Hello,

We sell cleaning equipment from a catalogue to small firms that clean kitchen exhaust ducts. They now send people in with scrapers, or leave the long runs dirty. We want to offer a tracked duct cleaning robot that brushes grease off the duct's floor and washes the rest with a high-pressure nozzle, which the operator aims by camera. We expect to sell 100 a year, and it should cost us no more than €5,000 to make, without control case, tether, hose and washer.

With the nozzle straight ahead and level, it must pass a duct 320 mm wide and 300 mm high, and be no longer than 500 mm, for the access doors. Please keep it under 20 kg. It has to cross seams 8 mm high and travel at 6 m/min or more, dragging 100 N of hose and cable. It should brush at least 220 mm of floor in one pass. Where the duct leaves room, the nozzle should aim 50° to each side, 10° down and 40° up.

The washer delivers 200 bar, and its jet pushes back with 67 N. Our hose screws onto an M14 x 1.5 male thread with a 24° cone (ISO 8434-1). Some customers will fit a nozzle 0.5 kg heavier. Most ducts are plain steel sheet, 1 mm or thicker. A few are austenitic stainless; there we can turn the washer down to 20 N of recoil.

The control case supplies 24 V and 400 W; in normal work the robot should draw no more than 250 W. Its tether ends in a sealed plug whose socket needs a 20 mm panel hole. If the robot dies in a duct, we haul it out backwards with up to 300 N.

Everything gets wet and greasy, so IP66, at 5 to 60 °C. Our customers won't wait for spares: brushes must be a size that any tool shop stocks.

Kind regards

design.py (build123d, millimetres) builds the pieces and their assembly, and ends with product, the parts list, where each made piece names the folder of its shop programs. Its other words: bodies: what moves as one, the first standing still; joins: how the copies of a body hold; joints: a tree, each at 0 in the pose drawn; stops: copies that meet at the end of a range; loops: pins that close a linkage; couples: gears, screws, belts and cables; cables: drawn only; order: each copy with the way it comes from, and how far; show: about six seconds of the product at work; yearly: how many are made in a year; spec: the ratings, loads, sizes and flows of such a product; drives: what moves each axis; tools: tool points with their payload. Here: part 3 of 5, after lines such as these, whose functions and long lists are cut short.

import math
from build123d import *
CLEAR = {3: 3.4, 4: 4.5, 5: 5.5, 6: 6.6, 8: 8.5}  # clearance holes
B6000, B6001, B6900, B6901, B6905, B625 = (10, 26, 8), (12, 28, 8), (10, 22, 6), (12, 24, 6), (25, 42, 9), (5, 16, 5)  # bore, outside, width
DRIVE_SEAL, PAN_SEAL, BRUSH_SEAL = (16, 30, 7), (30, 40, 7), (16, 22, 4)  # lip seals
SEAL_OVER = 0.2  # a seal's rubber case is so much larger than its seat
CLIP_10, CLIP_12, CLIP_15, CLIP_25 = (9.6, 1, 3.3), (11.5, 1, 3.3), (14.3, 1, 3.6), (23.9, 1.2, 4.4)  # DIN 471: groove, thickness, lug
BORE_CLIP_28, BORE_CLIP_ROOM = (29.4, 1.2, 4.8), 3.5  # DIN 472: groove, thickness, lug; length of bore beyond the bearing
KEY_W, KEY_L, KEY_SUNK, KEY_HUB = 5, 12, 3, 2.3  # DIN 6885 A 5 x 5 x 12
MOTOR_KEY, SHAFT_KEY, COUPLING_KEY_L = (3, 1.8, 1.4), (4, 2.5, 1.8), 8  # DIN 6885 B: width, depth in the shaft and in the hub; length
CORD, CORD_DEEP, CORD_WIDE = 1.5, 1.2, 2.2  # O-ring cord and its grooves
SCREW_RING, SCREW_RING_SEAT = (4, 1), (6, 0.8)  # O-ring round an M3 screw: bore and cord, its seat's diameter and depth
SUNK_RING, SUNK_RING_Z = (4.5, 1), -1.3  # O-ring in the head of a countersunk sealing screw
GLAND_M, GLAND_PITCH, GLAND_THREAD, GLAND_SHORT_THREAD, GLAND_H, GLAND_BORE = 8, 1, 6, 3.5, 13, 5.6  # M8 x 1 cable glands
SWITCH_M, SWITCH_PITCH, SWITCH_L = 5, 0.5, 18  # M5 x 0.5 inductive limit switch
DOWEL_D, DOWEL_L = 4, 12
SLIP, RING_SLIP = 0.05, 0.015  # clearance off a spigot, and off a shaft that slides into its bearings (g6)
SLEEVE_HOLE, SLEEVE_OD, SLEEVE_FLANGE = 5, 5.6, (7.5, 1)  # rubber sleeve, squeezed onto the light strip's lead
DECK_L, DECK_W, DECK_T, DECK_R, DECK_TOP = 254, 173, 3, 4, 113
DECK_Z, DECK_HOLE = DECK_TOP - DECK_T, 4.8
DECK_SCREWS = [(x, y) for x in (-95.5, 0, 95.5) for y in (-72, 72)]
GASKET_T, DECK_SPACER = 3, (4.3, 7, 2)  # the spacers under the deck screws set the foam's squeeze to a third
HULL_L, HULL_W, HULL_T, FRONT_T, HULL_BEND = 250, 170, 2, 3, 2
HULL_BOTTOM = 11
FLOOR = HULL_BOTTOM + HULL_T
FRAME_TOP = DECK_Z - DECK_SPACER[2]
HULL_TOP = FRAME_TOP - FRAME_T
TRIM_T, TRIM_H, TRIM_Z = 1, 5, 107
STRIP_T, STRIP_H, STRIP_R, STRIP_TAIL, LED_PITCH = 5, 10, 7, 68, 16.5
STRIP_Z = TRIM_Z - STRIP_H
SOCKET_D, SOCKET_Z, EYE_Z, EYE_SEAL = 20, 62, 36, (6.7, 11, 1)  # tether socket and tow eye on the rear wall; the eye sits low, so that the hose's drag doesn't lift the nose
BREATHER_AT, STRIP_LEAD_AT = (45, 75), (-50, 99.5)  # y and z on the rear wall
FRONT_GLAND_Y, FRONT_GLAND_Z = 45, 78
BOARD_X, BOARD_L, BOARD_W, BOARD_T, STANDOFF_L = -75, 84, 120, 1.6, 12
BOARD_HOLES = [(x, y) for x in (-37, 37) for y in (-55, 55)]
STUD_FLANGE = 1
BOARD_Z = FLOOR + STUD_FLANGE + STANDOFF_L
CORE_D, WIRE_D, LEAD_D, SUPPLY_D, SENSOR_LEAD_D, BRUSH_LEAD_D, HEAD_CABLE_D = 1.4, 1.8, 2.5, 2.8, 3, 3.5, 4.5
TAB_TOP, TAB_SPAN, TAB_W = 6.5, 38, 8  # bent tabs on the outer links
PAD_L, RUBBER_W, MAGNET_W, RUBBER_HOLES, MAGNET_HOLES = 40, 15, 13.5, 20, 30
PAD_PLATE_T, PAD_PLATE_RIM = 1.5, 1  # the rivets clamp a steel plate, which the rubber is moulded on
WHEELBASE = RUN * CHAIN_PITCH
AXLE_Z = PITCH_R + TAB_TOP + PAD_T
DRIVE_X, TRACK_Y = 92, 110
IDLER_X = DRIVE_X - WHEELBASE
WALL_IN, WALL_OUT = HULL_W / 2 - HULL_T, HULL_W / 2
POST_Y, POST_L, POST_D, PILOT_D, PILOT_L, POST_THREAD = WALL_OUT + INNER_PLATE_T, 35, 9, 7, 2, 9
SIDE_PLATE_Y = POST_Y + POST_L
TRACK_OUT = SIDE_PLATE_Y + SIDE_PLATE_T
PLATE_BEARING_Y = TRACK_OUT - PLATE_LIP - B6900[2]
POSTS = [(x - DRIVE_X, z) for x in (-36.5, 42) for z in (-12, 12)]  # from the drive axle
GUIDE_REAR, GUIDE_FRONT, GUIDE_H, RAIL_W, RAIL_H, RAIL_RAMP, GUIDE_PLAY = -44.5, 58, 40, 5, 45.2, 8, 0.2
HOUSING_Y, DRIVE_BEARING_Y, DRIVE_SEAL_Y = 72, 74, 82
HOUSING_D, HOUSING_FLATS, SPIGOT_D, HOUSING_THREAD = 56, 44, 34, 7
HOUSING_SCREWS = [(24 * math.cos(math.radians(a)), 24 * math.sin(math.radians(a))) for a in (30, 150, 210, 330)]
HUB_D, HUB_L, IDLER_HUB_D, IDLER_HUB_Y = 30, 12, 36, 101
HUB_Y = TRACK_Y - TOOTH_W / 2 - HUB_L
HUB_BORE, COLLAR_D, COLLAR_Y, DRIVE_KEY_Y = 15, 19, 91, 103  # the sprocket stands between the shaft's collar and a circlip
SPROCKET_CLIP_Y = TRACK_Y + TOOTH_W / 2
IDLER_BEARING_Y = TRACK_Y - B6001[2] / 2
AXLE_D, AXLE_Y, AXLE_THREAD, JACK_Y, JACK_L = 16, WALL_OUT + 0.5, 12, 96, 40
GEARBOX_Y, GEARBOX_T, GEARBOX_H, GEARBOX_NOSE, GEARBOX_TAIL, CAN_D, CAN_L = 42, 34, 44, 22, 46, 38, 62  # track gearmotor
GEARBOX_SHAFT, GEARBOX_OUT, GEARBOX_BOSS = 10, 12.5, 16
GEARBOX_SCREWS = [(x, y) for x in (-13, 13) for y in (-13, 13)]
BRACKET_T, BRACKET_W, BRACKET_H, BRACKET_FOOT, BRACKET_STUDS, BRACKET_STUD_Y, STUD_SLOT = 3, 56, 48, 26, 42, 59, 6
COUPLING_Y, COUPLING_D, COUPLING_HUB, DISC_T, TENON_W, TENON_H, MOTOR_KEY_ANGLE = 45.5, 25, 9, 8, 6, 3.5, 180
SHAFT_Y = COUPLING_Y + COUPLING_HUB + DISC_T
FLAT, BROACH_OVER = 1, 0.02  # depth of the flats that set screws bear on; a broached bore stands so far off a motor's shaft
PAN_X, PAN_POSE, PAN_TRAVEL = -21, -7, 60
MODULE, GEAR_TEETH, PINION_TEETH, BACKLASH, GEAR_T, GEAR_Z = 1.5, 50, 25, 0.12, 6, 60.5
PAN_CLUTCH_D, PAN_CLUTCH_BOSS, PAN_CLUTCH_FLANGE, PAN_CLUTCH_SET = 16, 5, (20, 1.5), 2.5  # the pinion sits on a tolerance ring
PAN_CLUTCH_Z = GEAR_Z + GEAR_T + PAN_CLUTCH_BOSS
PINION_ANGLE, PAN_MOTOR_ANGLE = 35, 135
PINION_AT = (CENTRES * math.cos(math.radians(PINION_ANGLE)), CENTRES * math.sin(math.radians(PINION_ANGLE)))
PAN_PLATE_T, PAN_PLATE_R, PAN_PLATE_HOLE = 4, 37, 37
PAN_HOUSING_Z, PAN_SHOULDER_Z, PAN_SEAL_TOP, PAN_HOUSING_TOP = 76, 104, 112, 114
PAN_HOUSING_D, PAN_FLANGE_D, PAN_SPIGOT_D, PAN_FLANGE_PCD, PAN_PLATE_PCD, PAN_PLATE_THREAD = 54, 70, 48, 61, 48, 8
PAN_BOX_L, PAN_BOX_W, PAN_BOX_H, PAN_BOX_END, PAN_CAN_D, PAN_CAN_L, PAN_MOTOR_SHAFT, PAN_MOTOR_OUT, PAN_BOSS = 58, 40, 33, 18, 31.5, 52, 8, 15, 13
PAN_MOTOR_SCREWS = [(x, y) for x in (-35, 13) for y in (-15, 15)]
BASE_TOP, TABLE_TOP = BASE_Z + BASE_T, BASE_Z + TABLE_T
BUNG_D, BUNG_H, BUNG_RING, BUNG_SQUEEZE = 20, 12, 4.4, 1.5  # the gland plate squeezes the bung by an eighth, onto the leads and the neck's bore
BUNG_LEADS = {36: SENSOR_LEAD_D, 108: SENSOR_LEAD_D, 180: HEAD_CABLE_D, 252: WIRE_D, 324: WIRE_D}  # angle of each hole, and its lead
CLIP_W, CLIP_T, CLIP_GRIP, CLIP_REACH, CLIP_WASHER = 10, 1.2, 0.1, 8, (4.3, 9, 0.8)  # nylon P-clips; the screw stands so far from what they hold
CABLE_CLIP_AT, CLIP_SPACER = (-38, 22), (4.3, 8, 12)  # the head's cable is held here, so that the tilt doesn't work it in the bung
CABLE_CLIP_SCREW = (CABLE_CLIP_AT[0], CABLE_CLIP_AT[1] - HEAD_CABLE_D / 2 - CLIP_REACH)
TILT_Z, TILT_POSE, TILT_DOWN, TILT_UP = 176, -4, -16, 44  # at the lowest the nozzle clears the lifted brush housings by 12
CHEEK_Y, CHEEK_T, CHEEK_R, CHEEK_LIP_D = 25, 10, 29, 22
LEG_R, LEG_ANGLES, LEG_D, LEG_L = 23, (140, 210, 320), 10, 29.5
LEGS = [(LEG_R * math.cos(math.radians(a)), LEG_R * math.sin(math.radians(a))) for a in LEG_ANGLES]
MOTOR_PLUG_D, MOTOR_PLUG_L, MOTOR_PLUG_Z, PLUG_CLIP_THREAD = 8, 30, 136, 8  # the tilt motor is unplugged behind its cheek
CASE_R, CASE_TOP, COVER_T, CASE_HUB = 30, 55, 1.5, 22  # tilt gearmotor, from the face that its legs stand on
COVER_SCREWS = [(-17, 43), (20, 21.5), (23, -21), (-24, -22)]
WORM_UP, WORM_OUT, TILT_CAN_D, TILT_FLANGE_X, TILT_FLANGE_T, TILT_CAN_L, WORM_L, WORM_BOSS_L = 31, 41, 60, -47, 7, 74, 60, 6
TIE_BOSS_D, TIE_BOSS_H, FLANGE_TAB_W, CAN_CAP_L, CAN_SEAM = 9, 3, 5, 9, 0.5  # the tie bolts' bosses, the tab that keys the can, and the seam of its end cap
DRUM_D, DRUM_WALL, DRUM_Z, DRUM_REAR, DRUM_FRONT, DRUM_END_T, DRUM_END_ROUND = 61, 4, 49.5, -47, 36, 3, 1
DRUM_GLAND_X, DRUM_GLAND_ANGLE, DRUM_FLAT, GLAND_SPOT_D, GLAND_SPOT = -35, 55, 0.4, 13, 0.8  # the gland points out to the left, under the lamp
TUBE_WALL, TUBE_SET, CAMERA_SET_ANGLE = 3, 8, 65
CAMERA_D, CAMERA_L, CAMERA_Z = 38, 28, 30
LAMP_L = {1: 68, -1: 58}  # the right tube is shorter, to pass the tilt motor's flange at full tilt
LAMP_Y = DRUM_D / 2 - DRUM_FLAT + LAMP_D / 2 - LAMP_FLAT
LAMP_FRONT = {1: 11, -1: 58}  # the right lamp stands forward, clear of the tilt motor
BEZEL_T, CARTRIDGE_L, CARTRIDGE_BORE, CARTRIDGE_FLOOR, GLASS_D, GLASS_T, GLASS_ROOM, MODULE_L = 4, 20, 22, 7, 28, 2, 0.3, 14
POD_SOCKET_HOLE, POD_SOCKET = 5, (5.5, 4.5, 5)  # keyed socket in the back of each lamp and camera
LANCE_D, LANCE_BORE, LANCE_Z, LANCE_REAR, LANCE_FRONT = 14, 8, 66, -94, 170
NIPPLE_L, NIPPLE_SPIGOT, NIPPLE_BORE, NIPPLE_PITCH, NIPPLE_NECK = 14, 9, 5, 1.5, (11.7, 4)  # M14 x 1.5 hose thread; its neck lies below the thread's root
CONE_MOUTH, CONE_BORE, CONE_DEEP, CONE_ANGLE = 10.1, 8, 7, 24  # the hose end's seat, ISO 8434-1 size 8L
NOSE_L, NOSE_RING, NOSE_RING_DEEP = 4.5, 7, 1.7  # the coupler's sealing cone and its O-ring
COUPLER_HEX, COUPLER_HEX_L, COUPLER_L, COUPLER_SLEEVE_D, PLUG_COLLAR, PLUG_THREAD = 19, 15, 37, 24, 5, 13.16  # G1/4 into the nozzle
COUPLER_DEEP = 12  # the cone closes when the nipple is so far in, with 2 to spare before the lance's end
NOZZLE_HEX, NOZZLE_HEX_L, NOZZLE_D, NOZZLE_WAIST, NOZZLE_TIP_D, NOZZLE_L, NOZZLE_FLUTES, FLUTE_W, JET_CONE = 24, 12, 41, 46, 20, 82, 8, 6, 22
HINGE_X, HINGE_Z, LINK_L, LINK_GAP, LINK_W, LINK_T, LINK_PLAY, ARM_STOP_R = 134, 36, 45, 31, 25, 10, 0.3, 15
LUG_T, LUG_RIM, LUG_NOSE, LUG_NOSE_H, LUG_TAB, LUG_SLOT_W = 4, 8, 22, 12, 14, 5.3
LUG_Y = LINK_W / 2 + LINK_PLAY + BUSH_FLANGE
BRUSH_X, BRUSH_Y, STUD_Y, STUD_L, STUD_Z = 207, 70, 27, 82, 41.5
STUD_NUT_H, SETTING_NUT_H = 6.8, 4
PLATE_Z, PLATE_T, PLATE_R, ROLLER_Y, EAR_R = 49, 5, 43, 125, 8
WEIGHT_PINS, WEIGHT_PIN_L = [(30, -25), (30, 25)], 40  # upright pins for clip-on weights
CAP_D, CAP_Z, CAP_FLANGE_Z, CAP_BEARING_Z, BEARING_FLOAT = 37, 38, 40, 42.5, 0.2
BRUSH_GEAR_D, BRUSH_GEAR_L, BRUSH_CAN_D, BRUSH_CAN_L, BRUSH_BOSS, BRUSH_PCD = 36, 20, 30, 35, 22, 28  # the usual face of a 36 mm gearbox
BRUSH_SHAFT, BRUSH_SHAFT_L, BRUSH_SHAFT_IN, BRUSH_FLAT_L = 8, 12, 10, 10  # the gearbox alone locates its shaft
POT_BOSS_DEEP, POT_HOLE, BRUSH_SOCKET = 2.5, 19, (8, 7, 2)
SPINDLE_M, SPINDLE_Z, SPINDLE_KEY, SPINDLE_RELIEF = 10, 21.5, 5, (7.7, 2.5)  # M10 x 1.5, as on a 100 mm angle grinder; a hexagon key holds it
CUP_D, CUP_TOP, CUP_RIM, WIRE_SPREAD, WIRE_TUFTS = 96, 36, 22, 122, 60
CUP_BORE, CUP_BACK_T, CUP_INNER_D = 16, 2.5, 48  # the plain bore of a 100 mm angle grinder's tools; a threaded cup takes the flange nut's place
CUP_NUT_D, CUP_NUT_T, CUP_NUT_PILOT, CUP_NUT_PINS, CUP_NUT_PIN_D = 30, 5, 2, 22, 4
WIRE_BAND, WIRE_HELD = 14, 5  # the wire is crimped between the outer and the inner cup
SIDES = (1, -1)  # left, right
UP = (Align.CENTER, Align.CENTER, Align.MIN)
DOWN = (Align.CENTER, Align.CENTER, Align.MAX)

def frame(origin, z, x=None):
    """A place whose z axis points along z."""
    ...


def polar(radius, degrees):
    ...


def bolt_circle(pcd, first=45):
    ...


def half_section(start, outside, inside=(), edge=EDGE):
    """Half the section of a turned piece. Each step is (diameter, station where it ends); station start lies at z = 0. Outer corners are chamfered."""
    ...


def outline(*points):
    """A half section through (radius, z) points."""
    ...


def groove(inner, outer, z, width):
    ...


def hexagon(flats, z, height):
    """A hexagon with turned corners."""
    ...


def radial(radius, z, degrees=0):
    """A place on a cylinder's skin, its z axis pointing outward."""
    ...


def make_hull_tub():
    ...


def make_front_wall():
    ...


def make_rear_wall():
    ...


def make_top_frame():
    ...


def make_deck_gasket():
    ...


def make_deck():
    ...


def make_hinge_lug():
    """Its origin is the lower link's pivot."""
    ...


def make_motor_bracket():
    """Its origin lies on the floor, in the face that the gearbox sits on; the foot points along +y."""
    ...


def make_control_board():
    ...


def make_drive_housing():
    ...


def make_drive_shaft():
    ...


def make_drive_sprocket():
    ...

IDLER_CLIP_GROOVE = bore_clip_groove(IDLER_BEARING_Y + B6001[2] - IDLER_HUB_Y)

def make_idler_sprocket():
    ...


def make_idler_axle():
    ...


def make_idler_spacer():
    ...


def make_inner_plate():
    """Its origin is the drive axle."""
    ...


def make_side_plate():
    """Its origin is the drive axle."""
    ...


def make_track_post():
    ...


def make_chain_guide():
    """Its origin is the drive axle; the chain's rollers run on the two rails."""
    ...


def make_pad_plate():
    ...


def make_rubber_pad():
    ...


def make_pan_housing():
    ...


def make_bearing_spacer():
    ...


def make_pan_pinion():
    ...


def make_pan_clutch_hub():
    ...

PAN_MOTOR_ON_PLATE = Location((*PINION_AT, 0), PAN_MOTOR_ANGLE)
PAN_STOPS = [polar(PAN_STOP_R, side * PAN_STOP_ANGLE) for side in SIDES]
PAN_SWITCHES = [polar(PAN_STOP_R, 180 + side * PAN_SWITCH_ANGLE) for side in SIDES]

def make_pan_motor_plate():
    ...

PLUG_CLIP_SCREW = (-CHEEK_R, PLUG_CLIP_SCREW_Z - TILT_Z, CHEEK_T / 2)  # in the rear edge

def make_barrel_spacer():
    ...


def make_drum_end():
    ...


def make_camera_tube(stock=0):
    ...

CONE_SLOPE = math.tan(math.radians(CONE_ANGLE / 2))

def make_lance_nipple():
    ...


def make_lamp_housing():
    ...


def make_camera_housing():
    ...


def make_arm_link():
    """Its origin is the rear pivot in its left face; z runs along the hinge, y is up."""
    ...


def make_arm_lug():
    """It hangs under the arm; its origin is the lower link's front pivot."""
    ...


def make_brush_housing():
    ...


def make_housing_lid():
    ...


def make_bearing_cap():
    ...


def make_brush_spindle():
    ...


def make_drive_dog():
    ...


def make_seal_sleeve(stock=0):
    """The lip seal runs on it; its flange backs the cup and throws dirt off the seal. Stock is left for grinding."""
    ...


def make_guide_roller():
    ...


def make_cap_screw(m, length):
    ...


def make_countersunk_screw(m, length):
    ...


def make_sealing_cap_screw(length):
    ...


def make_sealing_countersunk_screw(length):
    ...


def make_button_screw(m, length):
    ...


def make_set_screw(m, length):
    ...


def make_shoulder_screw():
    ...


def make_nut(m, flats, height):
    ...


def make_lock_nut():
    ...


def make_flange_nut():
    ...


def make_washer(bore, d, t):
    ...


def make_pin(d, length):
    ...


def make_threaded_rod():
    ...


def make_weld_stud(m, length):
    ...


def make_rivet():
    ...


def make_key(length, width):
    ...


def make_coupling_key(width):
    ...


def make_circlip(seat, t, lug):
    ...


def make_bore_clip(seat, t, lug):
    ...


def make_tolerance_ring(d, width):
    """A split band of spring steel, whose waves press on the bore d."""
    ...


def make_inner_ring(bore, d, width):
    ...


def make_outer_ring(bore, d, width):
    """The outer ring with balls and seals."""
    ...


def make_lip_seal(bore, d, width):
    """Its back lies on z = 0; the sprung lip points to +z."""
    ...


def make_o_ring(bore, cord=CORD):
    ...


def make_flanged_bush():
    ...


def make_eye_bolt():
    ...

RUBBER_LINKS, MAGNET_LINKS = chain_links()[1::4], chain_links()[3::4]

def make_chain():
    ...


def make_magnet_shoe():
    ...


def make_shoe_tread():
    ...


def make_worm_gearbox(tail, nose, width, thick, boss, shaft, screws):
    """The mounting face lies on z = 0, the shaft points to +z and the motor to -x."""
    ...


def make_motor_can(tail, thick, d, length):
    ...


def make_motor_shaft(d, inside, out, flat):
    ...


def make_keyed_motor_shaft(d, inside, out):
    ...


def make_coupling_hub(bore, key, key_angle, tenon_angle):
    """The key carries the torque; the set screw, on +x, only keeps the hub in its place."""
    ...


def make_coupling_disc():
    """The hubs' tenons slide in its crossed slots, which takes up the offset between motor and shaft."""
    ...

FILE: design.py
# ================================================================ bought: tilt gearmotor; the origin is its shaft in the face of its legs, y is up
def gearcase_outline():
    with BuildSketch() as case:
        Circle(CASE_R)
        Polygon((-27, 10), (20, 15), (12, 41), (-25, 46), align=None)
        with Locations(*COVER_SCREWS):
            Circle(4.5)
    return case.sketch


WORM_AXIS = frame((TILT_FLANGE_X, WORM_UP, WORM_OUT), (1, 0, 0))
TIE_BOLTS = [(-2, -24), (-2, 24)]


def make_tilt_gearcase():
    with BuildPart() as case:
        with BuildSketch(Plane.XY.offset(LEG_L)):
            add(gearcase_outline())
        extrude(amount=CASE_TOP - LEG_L)
        with Locations((0, 0, CASE_HUB)):
            Cone(11, 17, LEG_L - CASE_HUB, align=UP)
        with Locations(*LEGS):
            Cylinder(LEG_D / 2, LEG_L, align=UP)
            with Locations((0, 0, LEG_L)):
                Cone(LEG_D / 2 + 0.3, LEG_D / 2 + 1.8, 16, align=DOWN)
        for angle in LEG_ANGLES:  # ribs from the hub to the legs
            with Locations(Location((0, 0, LEG_L), angle)):
                with Locations((8, 0)):
                    Box(LEG_R - 8, 3, 7, align=(Align.MIN, Align.CENTER, Align.MAX))
        with Locations(WORM_AXIS):
            Cylinder(TILT_CAN_D / 2 + 0.5, TILT_FLANGE_T, align=DOWN)  # motor flange
            Cylinder(11, WORM_L, align=UP)  # worm tunnel
            Cylinder(5, WORM_L + WORM_BOSS_L, align=UP)  # boss of the worm's thrust screw
            Box(30, 4, 24, align=UP)
            with Locations(*TIE_BOLTS):
                Cone(TIE_BOSS_D / 2 + 0.5, TIE_BOSS_D / 2, TIE_BOSS_H, align=UP)
            with Locations(radial(TILT_CAN_D / 2, -TILT_FLANGE_T / 2) * Rot(0, 0, 90)):
                Box(FLANGE_TAB_W, TILT_FLANGE_T, 3)
        Hole(GEARBOX_SHAFT / 2 + 0.05, CASE_TOP - 3)
        with Locations(*LEGS):
            Hole(2, 12)
    return case.part


def make_tilt_gearcase_cover():
    with BuildPart() as cover:
        with BuildSketch(Plane.XY.offset(CASE_TOP)):
            add(gearcase_outline())
        extrude(amount=COVER_T)
    return cover.part


def make_tilt_motor_screws():
    """Heads of the cover screws, the two tie bolts and the thrust screw."""
    with BuildPart() as head:
        revolve(outline((0, 0), (2.8, 0), (2.8, 1.2), (1.8, 2.2), (0, 2.2)), Axis.Z)
        with Locations((0, 0, 2.2)):
            Box(3, 0.8, 2, mode=Mode.SUBTRACT)
            Box(0.8, 3, 2, mode=Mode.SUBTRACT)
    with BuildPart() as heads:
        with Locations(*[(x, y, CASE_TOP + COVER_T) for x, y in COVER_SCREWS], *[WORM_AXIS * Pos(x, y, TIE_BOSS_H) for x, y in TIE_BOLTS], WORM_AXIS * Pos(0, 0, WORM_L + WORM_BOSS_L)):
            add(head.part)
    return heads.part


def make_tilt_motor_can():
    with BuildPart() as can:
        with Locations(WORM_AXIS * Pos(0, 0, -TILT_FLANGE_T)):
            Cylinder(TILT_CAN_D / 2, TILT_CAN_L, align=DOWN)
        fillet(can.faces().sort_by(Axis.X)[0].edges(), 5)
        with Locations(WORM_AXIS * Pos(0, 0, CAN_CAP_L - TILT_FLANGE_T - TILT_CAN_L)):
            add(make_washer(TILT_CAN_D - 2 * CAN_SEAM, TILT_CAN_D + 1, CAN_SEAM), mode=Mode.SUBTRACT)
    return can.part


# ================================================================ bought: brushes
def make_brush_gearmotor():
    """The face lies on z = 0, the shaft points to +z."""
    with BuildPart() as motor:
        Cylinder(BRUSH_GEAR_D / 2, BRUSH_GEAR_L, align=DOWN)
        Cylinder(BRUSH_CAN_D / 2, BRUSH_GEAR_L + BRUSH_CAN_L, align=DOWN)
        fillet(motor.edges().group_by(Axis.Z)[0], 3)
        with Locations((0, 0, -BRUSH_GEAR_L - BRUSH_CAN_L)):
            Box(*BRUSH_SOCKET, align=DOWN)  # keyed socket, with its plug
        Cylinder(BRUSH_BOSS / 2 - 0.03, 2, align=UP)
        Hole(BRUSH_SHAFT / 2 + 0.05, BRUSH_SHAFT_IN)
        with Locations(*bolt_circle(BRUSH_PCD)):
            Hole(1.5, 6)
    return motor.part


def make_brush_cup():
    r, inner, bore, under = CUP_D / 2, CUP_INNER_D / 2, CUP_BORE / 2, CUP_TOP - CUP_BACK_T
    with BuildPart() as cup:
        with BuildSketch(Plane.XZ):
            with BuildLine():
                Polyline((r - 12, CUP_TOP), (bore, CUP_TOP), (bore, under), (inner, under), (inner + 6, CUP_RIM), (r - WIRE_BAND - 1, CUP_RIM),
                         (r - WIRE_BAND - 1, CUP_RIM + WIRE_HELD), (r - 1.5, CUP_RIM + WIRE_HELD), (r - 1.5, CUP_RIM), (r, CUP_RIM), (r - 0.5, CUP_TOP - 8))
                RadiusArc((r - 0.5, CUP_TOP - 8), (r - 12, CUP_TOP), -12)
            make_face()
        revolve(axis=Axis.Z)
    return cup.part


def make_cup_nut():
    """Its pilot centres the cup; a pin spanner turns it."""
    length = CUP_NUT_T + CUP_NUT_PILOT
    with BuildPart() as nut:
        revolve(half_section(0, [(CUP_NUT_D, CUP_NUT_T), (CUP_BORE - 2 * SLIP, length)], edge=0.3), Axis.Z)
        Hole(SPINDLE_M / 2)
        with GridLocations(CUP_NUT_PINS, 0, 2, 1):
            Hole(CUP_NUT_PIN_D / 2)
    return nut.part


def make_brush_wire():
    """The wire fill, as a dense core with two rows of splayed tufts."""
    top, foot = CUP_D / 2 - 1.5, WIRE_SPREAD / 2
    tufts = []
    for k in range(2 * WIRE_TUFTS):
        outer, scatter = k % 2, (k * 7 % 11) / 10
        start, end = (top, foot - 3 * scatter) if outer else (top - 2.2, foot - 5 - 2 * scatter)
        with BuildPart() as tuft:
            with BuildSketch(Plane.XY.offset(CUP_RIM - 1)):
                with Locations((start - 0.6, 0)):
                    RegularPolygon(1.1, 3)
            extrude(amount=math.hypot(end - start, CUP_RIM - 1 - outer * 3 * scatter), dir=Vector(end - start, 0, outer * 3 * scatter + 1 - CUP_RIM).normalized())
        tufts.append(tuft.part.rotate(Axis.Z, 180 * k / WIRE_TUFTS))
    with BuildPart() as wire:
        inner = CUP_D / 2 - WIRE_BAND - 1
        revolve(outline((inner, CUP_RIM + WIRE_HELD), (inner, CUP_RIM), (foot - 22, 0), (foot - 9, 0), (top - 4.5, CUP_RIM - 1), (top + 0.7, CUP_RIM - 1), (top + 0.7, CUP_RIM), (top, CUP_RIM), (top, CUP_RIM + WIRE_HELD)), Axis.Z)
        add(tufts)
    return wire.part


# ================================================================ bought: water parts, z along the jet
BALL_RING = (10.8, -8, 2.5)  # where the locking balls sit in the plug's groove: diameter, z from the mouth, width


def make_coupler_body():
    start, d = COUPLER_HEX_L + 3, COUPLER_SLEEVE_D
    bore, tip, floor = NIPPLE_BORE / 2, COUPLER_DEEP - NOSE_L, COUPLER_DEEP + 1.5
    with BuildPart() as body:
        add(hexagon(COUPLER_HEX, 0, COUPLER_HEX_L))
        revolve(half_section(0, [(18, start), (d, start + 6), (d - 1.6, start + 11), (d, COUPLER_L)], edge=0.6), Axis.Z)
        with Locations((0, 0, start)):
            with PolarLocations(d / 2, 36):
                Box(0.6, 0.6, 6, rotation=(0, 0, 45), align=UP, mode=Mode.SUBTRACT)  # the sleeve's knurl
        revolve(outline((0, 0), (LANCE_D / 2, 0), (LANCE_D / 2, floor), (bore, floor), (bore, COUPLER_L - 16), (6, COUPLER_L - 16), (6, COUPLER_L), (0, COUPLER_L)), Axis.Z, mode=Mode.SUBTRACT)
        revolve(outline((bore, tip), (CONE_MOUTH / 2 - CONE_SLOPE * NOSE_L, tip), (CONE_MOUTH / 2, COUPLER_DEEP), (CONE_MOUTH / 2, floor), (bore, floor)), Axis.Z)  # the sealing cone
        revolve(groove(NOSE_RING, CONE_MOUTH + 1, COUPLER_DEEP - NOSE_RING_DEEP - 1, 2), Axis.Z, mode=Mode.SUBTRACT)
        revolve(groove(BALL_RING[0], 13, COUPLER_L + BALL_RING[1], BALL_RING[2]), Axis.Z)
    return body.part


def make_coupler_plug():
    """Its origin is the coupler's mouth."""
    end = PLUG_COLLAR + 1
    with BuildPart() as plug:
        revolve(outline((0, -16), (6, -16), (6, end), (PLUG_THREAD / 2, end), (PLUG_THREAD / 2, end + 11), (0, end + 11)), Axis.Z)
        add(hexagon(17, 1, PLUG_COLLAR))
        Hole(3)
        revolve(groove(BALL_RING[0], 13, *BALL_RING[1:]), Axis.Z, mode=Mode.SUBTRACT)
    return plug.part


NOZZLE_SEAT = NOZZLE_L - 7


def nozzle_core():
    """(radius, z) along the outside of the nozzle's pressure body."""
    return [(16, NOZZLE_HEX_L), (16, NOZZLE_WAIST), (7, NOZZLE_L - 3)]


def make_nozzle_body():
    with BuildPart() as body:
        add(hexagon(NOZZLE_HEX, 0, NOZZLE_HEX_L))
        revolve(outline((0, NOZZLE_HEX_L), *nozzle_core(), (0, NOZZLE_L - 3)), Axis.Z)
        revolve(outline((0, 0), (PLUG_THREAD / 2, 0), (PLUG_THREAD / 2, 11), (3, 11), (3, 18), (12.5, 18), (12.5, NOZZLE_WAIST), (4.5, NOZZLE_SEAT), (1.5, NOZZLE_SEAT + 1.4), (3, NOZZLE_L - 3), (0, NOZZLE_L - 3)), Axis.Z, mode=Mode.SUBTRACT)
    return body.part


def make_nozzle_cover():
    r, tip = NOZZLE_D / 2, NOZZLE_TIP_D / 2
    with BuildPart() as cover:
        with BuildSketch(Plane.XZ) as section:
            Polygon(*nozzle_core()[::-1], (r, NOZZLE_HEX_L), (r, NOZZLE_WAIST), (tip, NOZZLE_L), (5, NOZZLE_L), (4, NOZZLE_L - 3), align=None)
            fillet([v for v in section.vertices() if abs(v.X - r) < 0.1 and v.Y > NOZZLE_HEX_L + 1], 25)
            fillet([v for v in section.vertices() if abs(v.X - r) < 0.1 and v.Y < NOZZLE_HEX_L + 1 or abs(v.X - tip) < 0.1], 2)
        revolve(axis=Axis.Z)
        for k in range(NOZZLE_FLUTES):  # grip flutes
            with BuildSketch(Plane.XZ.rotated((0, 0, (k + 0.5) * 360 / NOZZLE_FLUTES))):
                Polygon((r + 1, NOZZLE_HEX_L + 4), (r - 1.6, NOZZLE_HEX_L + 8), (r - 1.6, NOZZLE_WAIST - 1), (tip + 0.2, NOZZLE_L - 6), (r + 1, NOZZLE_L - 6), align=None)
            extrude(amount=FLUTE_W / 2, both=True, mode=Mode.SUBTRACT)
    return cover.part


def make_nozzle_rotor():
    """The tube leans at half the jet's cone angle, with its nose in the seat at the origin."""
    with BuildPart() as rotor:
        with Locations(Rot(0, JET_CONE / 2, 0)):
            Sphere(3)
            Cylinder(2.5, 42, align=DOWN)
            with Locations((0, 0, -34)):
                Cylinder(4, 8, align=DOWN)
            Hole(0.75)
    return rotor.part


# ================================================================ bought: electrics
def make_edge_trim():
    with BuildPart() as trim:
        with BuildSketch():
            RectangleRounded(DECK_L + 2 * TRIM_T, DECK_W + 2 * TRIM_T, DECK_R + TRIM_T)
            RectangleRounded(DECK_L, DECK_W, DECK_R, mode=Mode.SUBTRACT)
        extrude(amount=TRIM_H)
    return trim.part


def make_light_strip():
    with BuildPart() as strip:
        with BuildSketch():
            RectangleRounded(HULL_L + 2 * STRIP_T, HULL_W + 2 * STRIP_T, STRIP_R)
        extrude(amount=STRIP_H)
        fillet(strip.edges().filter_by(Axis.Z, reverse=True).filter_by(lambda e: abs(e.center().Z - STRIP_H / 2) > 1), 2)
        Box(HULL_L, HULL_W, STRIP_H, align=UP, mode=Mode.SUBTRACT)
        with Locations((-HULL_L / 2, -HULL_W / 2, 2)):  # the spare end runs on below the first turn
            Box(STRIP_TAIL, STRIP_T - 0.5, STRIP_H, align=(Align.MIN, Align.MAX, Align.MAX))
        for side in SIDES:  # the lenses over the diodes
            for out, count in (((0, side, 0), 15), ((side, 0, 0), 10)):
                with Locations(frame((out[0] * (HULL_L / 2 + STRIP_T), out[1] * (HULL_W / 2 + STRIP_T), STRIP_H / 2), out)):
                    with GridLocations(LED_PITCH, 0, count, 1):
                        Box(4, 4, 0.6)
    return strip.part


def make_cable_gland(thread_l):
    with BuildPart() as gland:
        revolve(outline((0, -thread_l), (GLAND_M / 2, -thread_l), (GLAND_M / 2, 3), (5, 3), (5, GLAND_H - 2), (3.8, GLAND_H), (0, GLAND_H)), Axis.Z)
        add(hexagon(11, 0, 3))
        add(hexagon(11, 4, 5))
        Hole(GLAND_BORE / 2)
    return gland.part


def make_breather():
    with BuildPart() as plug:
        revolve(outline((0, -GLAND_THREAD), (GLAND_M / 2, -GLAND_THREAD), (GLAND_M / 2, 3), (5, 3), (5, 6), (0, 6)), Axis.Z)
        add(hexagon(11, 0, 3))
    return plug.part


def make_tether_socket():
    """The flange seats on the wall at z = 0; the plug comes from +z."""
    r = SOCKET_D / 2
    with BuildPart() as socket:
        revolve(outline((0, -9), (r, -9), (r, 0), (r + 3.5, 0), (r + 3.5, 3), (r + 0.5, 3), (r + 0.5, 15), (r - 1.5, 15), (r - 1.5, 4), (0, 4)), Axis.Z)
        with Locations((0, 0, -12)):
            with PolarLocations(5, 6):
                Cylinder(1, 23, align=UP)  # contacts
        with Locations((0, r - 1.5, 4)):
            Box(2, 2, 11, align=UP)  # key
    return socket.part


def make_limit_switch():
    """The sensing face lies on z = 0."""
    with BuildPart() as switch:
        revolve(half_section(0, [(SWITCH_M, SWITCH_L - 3), (SWITCH_M - 1, SWITCH_L)], edge=0.3), Axis.Z)
    return switch.part


def make_cable_bung():
    with BuildPart() as bung:
        revolve(half_section(0, [(BUNG_D + SEAL_OVER, BUNG_H)]), Axis.Z)
        for angle, d in BUNG_LEADS.items():
            with Locations(polar(BUNG_RING, angle)):
                Hole(d / 2)
    return bung.part


def make_p_clip(d):
    """Its screw stands on the origin; what it holds runs along x, on the +y side."""
    middle = (d / 2 + CLIP_REACH, d / 2 + CLIP_T)
    with BuildPart() as clip:
        with BuildSketch():
            Circle(CLIP_W / 2)
            Rectangle(CLIP_W, middle[0], align=(Align.CENTER, Align.MIN))
        extrude(amount=2 * CLIP_T)  # the two tabs lie shut on each other
        with BuildSketch(Plane.YZ):
            with Locations(middle):
                Circle(d / 2 + CLIP_T)
        extrude(amount=CLIP_W / 2, both=True)
        with Locations(frame((0, *middle), (1, 0, 0))):
            Hole((d - CLIP_GRIP) / 2)
        Hole(CLEAR[4] / 2)
    return clip.part


def make_motor_plug():
    """Plug and socket, joined by their ring nut; the origin is their middle."""
    half = MOTOR_PLUG_L / 2
    with BuildPart() as plug:
        revolve(half_section(0, [(MOTOR_PLUG_D, 3), (MOTOR_PLUG_D + 2, 9), (MOTOR_PLUG_D, MOTOR_PLUG_L)]).moved(Pos(0, 0, -half)), Axis.Z)
    return plug.part


def make_cable_bush(bore, d, length, flange_d, flange_t):
    """Its flange lies on the wall at z = 0."""
    with BuildPart() as bush:
        revolve(half_section(-length, [(d, 0), (flange_d, flange_t)], [(bore, flange_t)], 0.3).moved(Pos(0, 0, -length)), Axis.Z)
    return bush.part


def make_pod_socket():
    """With its plug in it; the stem is sealed into the back of a lamp's or camera's housing."""
    with BuildPart() as socket:
        Box(*POD_SOCKET, align=UP)
        Cylinder(POD_SOCKET_HOLE / 2 - SLIP, CARTRIDGE_FLOOR, align=DOWN)
    return socket.part


def make_lamp_module():
    r = CARTRIDGE_BORE / 2 - 0.3
    with BuildPart() as lamp:
        revolve(outline((0, 0), (r, 0), (r, 2), (4, 2), (r, MODULE_L), (r - 1, MODULE_L), (2.5, 4), (0, 5)), Axis.Z)
    return lamp.part


def make_camera_module():
    r = CARTRIDGE_BORE / 2 - 0.3
    with BuildPart() as camera:
        revolve(outline((0, 0), (r, 0), (r, 6), (7, 6), (7, MODULE_L), (5, MODULE_L), (4, MODULE_L - 1.5), (0, MODULE_L - 0.5)), Axis.Z)
    return camera.part


def make_window():
    with BuildPart() as glass:
        Cylinder(GLASS_D / 2, GLASS_T, align=UP)
    return glass.part


# ================================================================ places
FLIP = Rot(180, 0, 0)
HULL = Rot(0, 0, -90)  # the robot heads along -y; on the hull, x counts forward and y to the left
PAN_AXIS = HULL * Pos(PAN_X, 0, 0)
TURRET = PAN_AXIS * Rot(0, 0, PAN_POSE)
TILT_AXIS = TURRET * Pos(0, 0, TILT_Z)
HEAD = TILT_AXIS * Rot(0, -TILT_POSE, 0)
MOTOR_CHEEK = TILT_AXIS * frame((0, -CHEEK_Y, 0), (0, -1, 0))
STOP_CHEEK = TILT_AXIS * frame((0, CHEEK_Y, 0), (0, 1, 0), (-1, 0, 0))
TILT_MOTOR = MOTOR_CHEEK * Pos(0, 0, CHEEK_T)
PAN_MOTOR = PAN_AXIS * Pos(0, 0, PAN_HOUSING_Z) * PAN_MOTOR_ON_PLATE * FLIP
PINION_TURN = PINION_ANGLE + 180 - 180 / PINION_TEETH + (PINION_ANGLE - PAN_POSE) * GEAR_TEETH / PINION_TEETH  # a gap faces a tooth
PINION = PAN_AXIS * Location((*PINION_AT, 0), PINION_TURN)


def on_hull(x, y, z):
    return HULL * Pos(x, y, z)


def on_track(side, y, x=0, z=0):
    """At station y, x and z from the drive axle; the place's z axis points outward and its x forward."""
    return HULL * frame((DRIVE_X + x, side * y, AXLE_Z + z), (0, side, 0))

def on_axle(side, y, x=0):
    """The same on a turning axle, with its keyway and flats up."""
    return HULL * frame((DRIVE_X + x, side * y, AXLE_Z), (0, side, 0), (0, 0, 1))


def on_chain(side, link, y=0, z=0):
    return on_hull(IDLER_X, side * TRACK_Y, AXLE_Z) * link * Pos(0, y, TAB_TOP + z)


def on_wall(end, y, z, out=0):
    """On the outer face of the front (1) or rear (-1) wall."""
    return HULL * frame((end * (HULL_L / 2 + out), y, z), (end, 0, 0))


def on_tilt_axis(y, way=1):
    """Along the head's shaft, with its key down."""
    return HEAD * frame((0, y, 0), (0, way, 0), (0, 0, -1))


def in_head(x, y, z, way=1):
    """Along the lance, with the place's x axis down."""
    return HEAD * frame((x, y, z), (way, 0, 0), (0, 0, -1))


def on_brush(side, z):
    return on_hull(BRUSH_X, side * BRUSH_Y, z)


def on_roller(side, z):
    return on_hull(BRUSH_X, side * ROLLER_Y, z)


def on_hinge(side, y, ahead=0, up=0):
    return HULL * frame((HINGE_X + ahead, side * y, HINGE_Z + up), (0, side, 0))


def on_lug(side, ahead):
    return on_hinge(-1, -side * (LUG_Y + LUG_T / 2) - LUG_T / 2, ahead)


FORWARD = Rot(0, 0, -90)  # on the tilt axis: the clutch's set screw is reached from ahead, between the motor's legs
HEAD_GLAND = in_head(DRUM_GLAND_X, 0, DRUM_Z) * radial(DRUM_D / 2 - GLAND_SPOT, 0, DRUM_GLAND_ANGLE)
CABLE_CLIP = TURRET * Pos(*CABLE_CLIP_SCREW, BASE_TOP + CLIP_SPACER[2])
PLUG_CLIP = MOTOR_CHEEK * frame(PLUG_CLIP_SCREW, (-1, 0, 0), (0, 0, -1))
MOTOR_PLUG_AT = (-CHEEK_R - CLIP_T - MOTOR_PLUG_D / 2, -CHEEK_Y - CHEEK_T / 2)
LAMPS = [in_head(LAMP_FRONT[side], side * LAMP_Y, DRUM_Z) for side in SIDES]  # the tubes' mouths
LAMP_REAR = in_head(LAMP_FRONT[1] - LAMP_L[1], LAMP_Y, DRUM_Z, -1)
CAMERAS = [in_head(x + way * CAMERA_L, 0, CAMERA_Z, way) * Rot(0, 0, -way * CAMERA_SET_ANGLE) for x, way in ((DRUM_FRONT, 1), (DRUM_REAR, -1))]  # ahead and astern; x points to the set screw
COUPLING_SEATS = ((COUPLING_Y, GEARBOX_SHAFT / 2), (SHAFT_Y, B6001[0] / 2 - SHAFT_KEY[1] + SHAFT_KEY[0]))  # station of each hub, and the radius at which its set screw bears
BRACKET_STUD_AT = [(DRIVE_X + way * BRACKET_STUDS / 2, side * BRACKET_STUD_Y) for side in SIDES for way in SIDES]
BOARD_STUD_AT = [(BOARD_X + x, y) for x, y in BOARD_HOLES]
PADS = [(side, link, holes) for holes, links in ((RUBBER_HOLES, RUBBER_LINKS), (MAGNET_HOLES, MAGNET_LINKS)) for side in SIDES for link in links]

if __name__ == "__main__":
    sunk_m3x10, sunk_m3x12, sunk_m4x10 = (make_countersunk_screw(*size) for size in ((3, 10), (3, 12), (4, 10)))
    deck_screw, pan_housing_screw, post_screw, sunk_ring = make_sealing_countersunk_screw(10), make_sealing_countersunk_screw(8), make_sealing_cap_screw(12), make_o_ring(*SUNK_RING)
    sunk_m5x20, washer_m6, deck_spacer, screw_ring = make_countersunk_screw(5, 20), make_washer(6.4, 12, 1.6), make_washer(*DECK_SPACER), make_o_ring(*SCREW_RING)
    cap_m3x6, cap_m4x6, cap_m4x8, cap_m4x16, cap_m4x25, cap_m4x30, cap_m5x14 = (make_cap_screw(*size) for size in ((3, 6), (4, 6), (4, 8), (4, 16), (4, 25), (4, 30), (5, 14)))
    button_m3x12, button_m4x10, button_m4x12, button_m4x14, button_m6x16 = (make_button_screw(*size) for size in ((3, 12), (4, 10), (4, 12), (4, 14), (6, 16)))
    set_m3x3, set_m3x4, set_m4x5, set_m6x12, tension_screw = (make_set_screw(*size) for size in ((3, 3), (3, 4), (4, 5), (6, 12), (6, JACK_L)))
    inner_6000, inner_6001, inner_6900, inner_6901, inner_6905, inner_625 = (make_inner_ring(*size) for size in (B6000, B6001, B6900, B6901, B6905, B625))
    outer_6000, outer_6001, outer_6900, outer_6901, outer_6905, outer_625 = (make_outer_ring(*size) for size in (B6000, B6001, B6900, B6901, B6905, B625))
    dowel, key, gland, switch, ring_34 = make_pin(DOWEL_D, DOWEL_L), make_key(KEY_L, KEY_W), make_cable_gland(GLAND_THREAD), make_limit_switch(), make_o_ring(SPIGOT_D)
    gland_nut, shoulder_screw, rivet, nipple = make_nut(GLAND_M, 11, 2.5), make_shoulder_screw(), make_rivet(), make_lance_nipple()
    lug, bracket, bracket_stud, board_stud, standoff = make_hinge_lug(), make_motor_bracket(), make_weld_stud(4, 10), make_weld_stud(3, 6), make_nut(3, 5.5, STANDOFF_L)
    washer_m4, washer_m8, nut_m8, thin_m8, nut_m10 = make_washer(*CLIP_WASHER), make_washer(8.4, 16, 1.6), make_nut(8, 13, STUD_NUT_H), make_nut(8, 13, SETTING_NUT_H), make_nut(10, 16, 5)
    drive_housing, drive_shaft, drive_sprocket, drive_seal, drive_clip = make_drive_housing(), make_drive_shaft(), make_drive_sprocket(), make_lip_seal(*DRIVE_SEAL), make_circlip(*CLIP_12)
    idler, idler_axle, idler_spacer, bore_clip = make_idler_sprocket(), make_idler_axle(), make_idler_spacer(), make_bore_clip(*BORE_CLIP_28)
    inner_plate, side_plate, post, guide = make_inner_plate(), make_side_plate(), make_track_post(), make_chain_guide()
    chain, rubber_pad, pad_plate, magnet_shoe, tread, sprocket_clip = make_chain(), make_rubber_pad(), make_pad_plate(), make_magnet_shoe(), make_shoe_tread(), make_circlip(*CLIP_15)
    gearbox = make_worm_gearbox(GEARBOX_TAIL, GEARBOX_NOSE, GEARBOX_H, GEARBOX_T, GEARBOX_BOSS, GEARBOX_SHAFT, GEARBOX_SCREWS)
    can, gearbox_shaft = make_motor_can(GEARBOX_TAIL, GEARBOX_T, CAN_D, CAN_L), make_keyed_motor_shaft(GEARBOX_SHAFT, GEARBOX_T - 4, GEARBOX_OUT)
    motor_hub, shaft_hub, disc = make_coupling_hub(GEARBOX_SHAFT, MOTOR_KEY, MOTOR_KEY_ANGLE, 0), make_coupling_hub(B6001[0], SHAFT_KEY, 0, 90), make_coupling_disc()
    motor_key, shaft_key = make_coupling_key(MOTOR_KEY[0]), make_coupling_key(SHAFT_KEY[0])
    drum_end, camera_tube, lamp_housing, lamp, window = make_drum_end(), make_camera_tube(), make_lamp_housing(), make_lamp_module(), make_window()
    camera_housing, camera, pod_socket, lamp_ring, camera_ring = make_camera_housing(), make_camera_module(), make_pod_socket(), make_o_ring(24), make_o_ring(29)
    arm_link, arm_lug, bush, short_gland = make_arm_link(), make_arm_lug(), make_flanged_bush(), make_cable_gland(GLAND_SHORT_THREAD)
    flange_nut, barrel_spacer, seal_sleeve, cap_ring, lid_ring = make_flange_nut(), make_barrel_spacer(), make_seal_sleeve(), make_o_ring(CAP_D), make_o_ring(36)
    rod, weight_pin, roller, roller_spacer = make_threaded_rod(), make_pin(DOWEL_D, WEIGHT_PIN_L), make_guide_roller(), make_washer(5.2, 8, 3)
    pot, lid, cap, spindle, dog, brush_seal = make_brush_housing(), make_housing_lid(), make_bearing_cap(), make_brush_spindle(), make_drive_dog(), make_lip_seal(*BRUSH_SEAL)
    brush_motor, brush_shaft, cup, wire, cup_nut = make_brush_gearmotor(), make_motor_shaft(BRUSH_SHAFT, BRUSH_SHAFT_IN, BRUSH_SHAFT_L, BRUSH_FLAT_L), make_brush_cup(), make_brush_wire(), make_cup_nut()

    assembly = Compound(children=[
        on_hull(0, 0, HULL_BOTTOM) * make_hull_tub(),  # Hull tub-1
        on_wall(1, 0, FLOOR, -FRONT_T) * make_front_wall(),  # Front wall-1
        HULL * frame((-HULL_L / 2, 0, FLOOR), (1, 0, 0)) * make_rear_wall(),  # Rear wall-1
        on_hull(0, 0, HULL_TOP) * make_top_frame(),  # Top frame-1
        *[on_lug(side, 0) * lug for side in SIDES],  # Hinge lug
        *[on_hull(x, y, FLOOR) * bracket_stud for x, y in BRACKET_STUD_AT],  # Bracket stud
        *[on_hull(x, y, FLOOR) * board_stud for x, y in BOARD_STUD_AT],  # Board stud
        *[on_hull(x, y, FLOOR + STUD_FLANGE) * standoff for x, y in BOARD_STUD_AT],  # Standoff
        on_hull(BOARD_X, 0, BOARD_Z) * make_control_board(),  # Control board-1
        *[on_hull(x, y, BOARD_Z + BOARD_T) * cap_m3x6 for x, y in BOARD_STUD_AT],  # Board screw
        on_wall(-1, 0, SOCKET_Z) * make_tether_socket(),  # Tether socket-1
        on_wall(-1, 0, SOCKET_Z, -HULL_T) * FLIP * make_nut(SOCKET_D, 24, 3),  # Tether socket nut-1
        on_wall(-1, 0, EYE_Z, EYE_SEAL[2]) * make_eye_bolt(),  # Tow eye-1
        on_wall(-1, 0, EYE_Z) * make_washer(*EYE_SEAL),  # Tow eye seal-1
        on_wall(-1, 0, EYE_Z, -HULL_T) * FLIP * washer_m6,  # Tow eye washer-1
        on_wall(-1, 0, EYE_Z, -HULL_T - 1.6) * FLIP * make_lock_nut(),  # Tow eye nut-1
        on_wall(-1, *BREATHER_AT) * make_breather(),  # Breather-1
        *[on_wall(1, side * FRONT_GLAND_Y, FRONT_GLAND_Z) * gland for side in SIDES],  # Hull gland
        *[place * FLIP * gland_nut for place in [on_wall(1, side * FRONT_GLAND_Y, FRONT_GLAND_Z, -FRONT_T) for side in SIDES] + [on_wall(-1, *BREATHER_AT, -HULL_T)]],  # Gland nut
        on_hull(0, 0, STRIP_Z) * make_light_strip(),  # Light strip-1
        on_wall(-1, *STRIP_LEAD_AT, -HULL_T) * FLIP * make_cable_bush(LEAD_D + 0.1, SLEEVE_OD, HULL_T, *SLEEVE_FLANGE),  # Strip grommet-1
        on_hull(0, 0, FRAME_TOP) * make_deck_gasket(),  # Deck gasket-1
        *[on_hull(x, y, FRAME_TOP) * deck_spacer for x, y in DECK_SCREWS],  # Deck spacer
        on_hull(0, 0, DECK_Z) * make_deck(),  # Deck-1
        on_hull(0, 0, TRIM_Z) * make_edge_trim(),  # Edge trim-1
        *[on_hull(x, y, DECK_TOP) * deck_screw for x, y in DECK_SCREWS],  # Deck screw, self-sealing
        *[on_hull(x, y, DECK_TOP + SUNK_RING_Z) * sunk_ring for x, y in DECK_SCREWS],  # Deck O-ring

        *[on_hull(DRIVE_X, side * GEARBOX_Y, FLOOR) * Rot(0, 0, 90 - 90 * side) * bracket for side in SIDES],  # Motor bracket
        *[on_hull(x, y, FLOOR + BRACKET_T) * flange_nut for x, y in BRACKET_STUD_AT],  # Bracket nut
        *[on_track(side, GEARBOX_Y) * gearbox for side in SIDES],  # Track gearbox
        *[on_track(side, GEARBOX_Y) * can for side in SIDES],  # Track motor
        *[on_axle(side, GEARBOX_Y) * Rot(0, 0, MOTOR_KEY_ANGLE) * gearbox_shaft for side in SIDES],  # Track motor shaft
        *[on_track(side, GEARBOX_Y + BRACKET_T, x, z) * cap_m4x8 for side in SIDES for x, z in GEARBOX_SCREWS],  # Track motor screw, thread lock
        *[on_axle(side, COUPLING_Y) * motor_hub for side in SIDES],  # Coupling motor hub
        *[on_axle(side, COUPLING_Y + COUPLING_HUB) * disc for side in SIDES],  # Coupling disc
        *[on_axle(side, SHAFT_Y + COUPLING_HUB) * FLIP * shaft_hub for side in SIDES],  # Coupling shaft hub
        *[on_axle(side, GEARBOX_Y + GEARBOX_OUT - COUPLING_KEY_L / 2) * radial(GEARBOX_SHAFT / 2 - MOTOR_KEY[1], 0, MOTOR_KEY_ANGLE) * motor_key for side in SIDES],  # Motor key
        *[on_axle(side, SHAFT_Y + COUPLING_KEY_L / 2) * radial(B6001[0] / 2 - SHAFT_KEY[1], 0) * shaft_key for side in SIDES],  # Coupling key
        *[on_axle(side, y + COUPLING_HUB / 2) * radial(seat + 5, 0) * set_m4x5 for side in SIDES for y, seat in COUPLING_SEATS],  # Coupling set screw, thread lock
        *[on_track(side, HOUSING_Y) * drive_housing for side in SIDES],  # Drive housing
        *[on_track(side, WALL_IN - CORD_DEEP + CORD / 2) * ring_34 for side in SIDES],  # Drive housing O-ring
        *[on_track(side, WALL_IN - SCREW_RING_SEAT[1] + SCREW_RING[1] / 2, x, z) * screw_ring for side in SIDES for x, z in HOUSING_SCREWS],  # Screw O-ring
        *[on_track(side, POST_Y, x, z) * button_m3x12 for side in SIDES for x, z in HOUSING_SCREWS],  # Drive housing screw, thread lock
        *[on_track(side, DRIVE_BEARING_Y) * outer_6001 for side in SIDES],  # Drive bearing outer ring
        *[on_track(side, DRIVE_BEARING_Y) * inner_6001 for side in SIDES],  # Drive bearing inner ring
        *[on_track(side, DRIVE_SEAL_Y) * drive_seal for side in SIDES],  # Drive seal
        *[on_axle(side, SHAFT_Y) * drive_shaft for side in SIDES],  # Drive shaft
        *[on_axle(side, DRIVE_BEARING_Y - CLIP_12[1] - 0.05) * drive_clip for side in SIDES],  # Drive circlip
        *[on_axle(side, DRIVE_KEY_Y) * radial(HUB_BORE / 2 - KEY_SUNK, 0) * key for side in SIDES],  # Drive key
        *[on_axle(side, HUB_Y) * drive_sprocket for side in SIDES],  # Drive sprocket
        *[on_axle(side, SPROCKET_CLIP_Y + 0.05) * sprocket_clip for side in SIDES],  # Sprocket circlip
        *[on_axle(side, DRIVE_KEY_Y) * radial(HUB_BORE / 2 - KEY_SUNK + KEY_W + 5, 0) * set_m4x5 for side in SIDES],  # Sprocket set screw, thread lock
        *[on_track(side, WALL_OUT) * inner_plate for side in SIDES],  # Inner plate
        *[on_track(side, POST_Y - PILOT_L, x, z) * post for side in SIDES for x, z in POSTS],  # Track post
        *[on_track(side, WALL_IN, x, z) * FLIP * post_screw for side in SIDES for x, z in POSTS],  # Post screw, self-sealing
        *[on_track(side, WALL_IN - SCREW_RING_SEAT[1] + SCREW_RING[1] / 2, x, z) * screw_ring for side in SIDES for x, z in POSTS],  # Post O-ring
        *[on_track(side, POST_Y + GUIDE_PLAY) * guide for side in SIDES],  # Chain guide
        *[on_track(side, AXLE_Y, -WHEELBASE) * idler_axle for side in SIDES],  # Idler axle
        *[HULL * frame((GUIDE_REAR - JACK_L, side * JACK_Y, AXLE_Z), (-1, 0, 0)) * tension_screw for side in SIDES],  # Tension screw, thread lock
        *[on_track(side, IDLER_BEARING_Y, -WHEELBASE) * inner_6001 for side in SIDES],  # Idler bearing inner ring
        *[on_track(side, IDLER_BEARING_Y, -WHEELBASE) * outer_6001 for side in SIDES],  # Idler bearing outer ring
        *[on_axle(side, IDLER_HUB_Y, -WHEELBASE) * idler for side in SIDES],  # Idler sprocket
        *[on_axle(side, IDLER_HUB_Y + IDLER_CLIP_GROOVE[1] + 0.05, -WHEELBASE) * bore_clip for side in SIDES],  # Idler circlip
        *[on_track(side, IDLER_BEARING_Y + B6001[2], -WHEELBASE) * idler_spacer for side in SIDES],  # Idler spacer
        *[on_track(side, SIDE_PLATE_Y) * side_plate for side in SIDES],  # Side plate
        *[on_track(side, PLATE_BEARING_Y) * outer_6900 for side in SIDES],  # Plate bearing outer ring
        *[on_track(side, PLATE_BEARING_Y) * inner_6900 for side in SIDES],  # Plate bearing inner ring
        *[on_track(side, TRACK_OUT, x, z) * sunk_m4x10 for side in SIDES for x, z in POSTS],  # Side plate screw, thread lock
        *[on_track(side, TRACK_OUT, -WHEELBASE) * washer_m6 for side in SIDES],  # Idler washer
        *[on_track(side, TRACK_OUT + 1.6, -WHEELBASE) * button_m6x16 for side in SIDES],  # Idler screw, thread lock
        *[on_hull(IDLER_X, side * TRACK_Y, AXLE_Z) * chain for side in SIDES],  # Track chain
        *[on_chain(side, link) * rubber_pad for side in SIDES for link in RUBBER_LINKS],  # Rubber pad
        *[on_chain(side, link) * pad_plate for side in SIDES for link in RUBBER_LINKS],  # Pad plate
        *[on_chain(side, link) * magnet_shoe for side in SIDES for link in MAGNET_LINKS],  # Magnet shoe
        *[on_chain(side, link) * tread for side in SIDES for link in MAGNET_LINKS],  # Shoe tread
        *[on_chain(side, link, way * holes / 2, PAD_PLATE_T) * rivet for side, link, holes in PADS for way in SIDES],  # Pad rivet

        PAN_AXIS * Pos(0, 0, PAN_HOUSING_Z) * make_pan_housing(),  # Pan housing-1
        PAN_AXIS * Pos(0, 0, DECK_Z - CORD_DEEP + CORD / 2) * make_o_ring(PAN_SPIGOT_D),  # Pan housing O-ring-1
        *[PAN_AXIS * Pos(x, y, DECK_TOP) * pan_housing_screw for x, y in bolt_circle(PAN_FLANGE_PCD)],  # Pan housing screw, self-sealing
        *[PAN_AXIS * Pos(x, y, DECK_TOP + SUNK_RING_Z) * sunk_ring for x, y in bolt_circle(PAN_FLANGE_PCD)],  # Pan flange O-ring
        PAN_AXIS * Pos(0, 0, PAN_SEAL_TOP - PAN_SEAL[2]) * make_lip_seal(*PAN_SEAL),  # Pan seal-1
        *[PAN_AXIS * Pos(0, 0, z) * outer_6905 for z in (PAN_SHOULDER_Z - B6905[2], PAN_HOUSING_Z)],  # Pan bearing outer ring
        *[PAN_AXIS * Pos(0, 0, z) * inner_6905 for z in (PAN_SHOULDER_Z - B6905[2], PAN_HOUSING_Z)],  # Pan bearing inner ring
        PAN_AXIS * Pos(0, 0, PAN_HOUSING_Z + B6905[2]) * make_bearing_spacer(),  # Bearing spacer-1
        PAN_AXIS * Pos(0, 0, PAN_HOUSING_Z - PAN_PLATE_T) * make_pan_motor_plate(),  # Pan motor plate-1
        *[PAN_AXIS * Pos(x, y, PAN_HOUSING_Z - PAN_PLATE_T) * FLIP * sunk_m3x10 for x, y in bolt_circle(PAN_PLATE_PCD, 0)],  # Pan plate screw, thread lock
        *[PAN_AXIS * Pos(x, y, PAN_HOUSING_Z - PAN_PLATE_T) * FLIP * cap_m4x6 for x, y in PAN_STOPS],  # Pan stop screw, thread lock
        *[PAN_AXIS * Pos(x, y, GEAR_Z + GEAR_T + 4.8) * switch for x, y in PAN_SWITCHES],  # Pan limit switch, thread lock
        PAN_MOTOR * make_worm_gearbox(PAN_BOX_L - PAN_BOX_END, PAN_BOX_END, PAN_BOX_W, PAN_BOX_H, PAN_BOSS, PAN_MOTOR_SHAFT, PAN_MOTOR_SCREWS),  # Pan gearbox-1
        PAN_MOTOR * make_motor_can(PAN_BOX_L - PAN_BOX_END, PAN_BOX_H, PAN_CAN_D, PAN_CAN_L),  # Pan motor-1
        PINION * Pos(0, 0, PAN_HOUSING_Z) * FLIP * make_motor_shaft(PAN_MOTOR_SHAFT, PAN_BOX_H - 4, PAN_MOTOR_OUT, 12),  # Pan motor shaft-1
        *[PAN_MOTOR * Pos(x, y, PAN_PLATE_T) * cap_m4x8 for x, y in PAN_MOTOR_SCREWS],  # Pan motor screw, thread lock
        PINION * Pos(0, 0, GEAR_Z) * make_pan_pinion(),  # Pan pinion-1
        PINION * Pos(0, 0, PAN_CLUTCH_Z) * FLIP * make_pan_clutch_hub(),  # Pan clutch hub-1
        PINION * Pos(0, 0, GEAR_Z + 0.1) * make_tolerance_ring(PAN_CLUTCH_D, GEAR_T),  # Pan clutch ring-1
        PINION * radial(PAN_MOTOR_SHAFT / 2 - FLAT + 4, PAN_CLUTCH_Z - PAN_CLUTCH_SET) * set_m3x4,  # Pan clutch set screw, thread lock-1
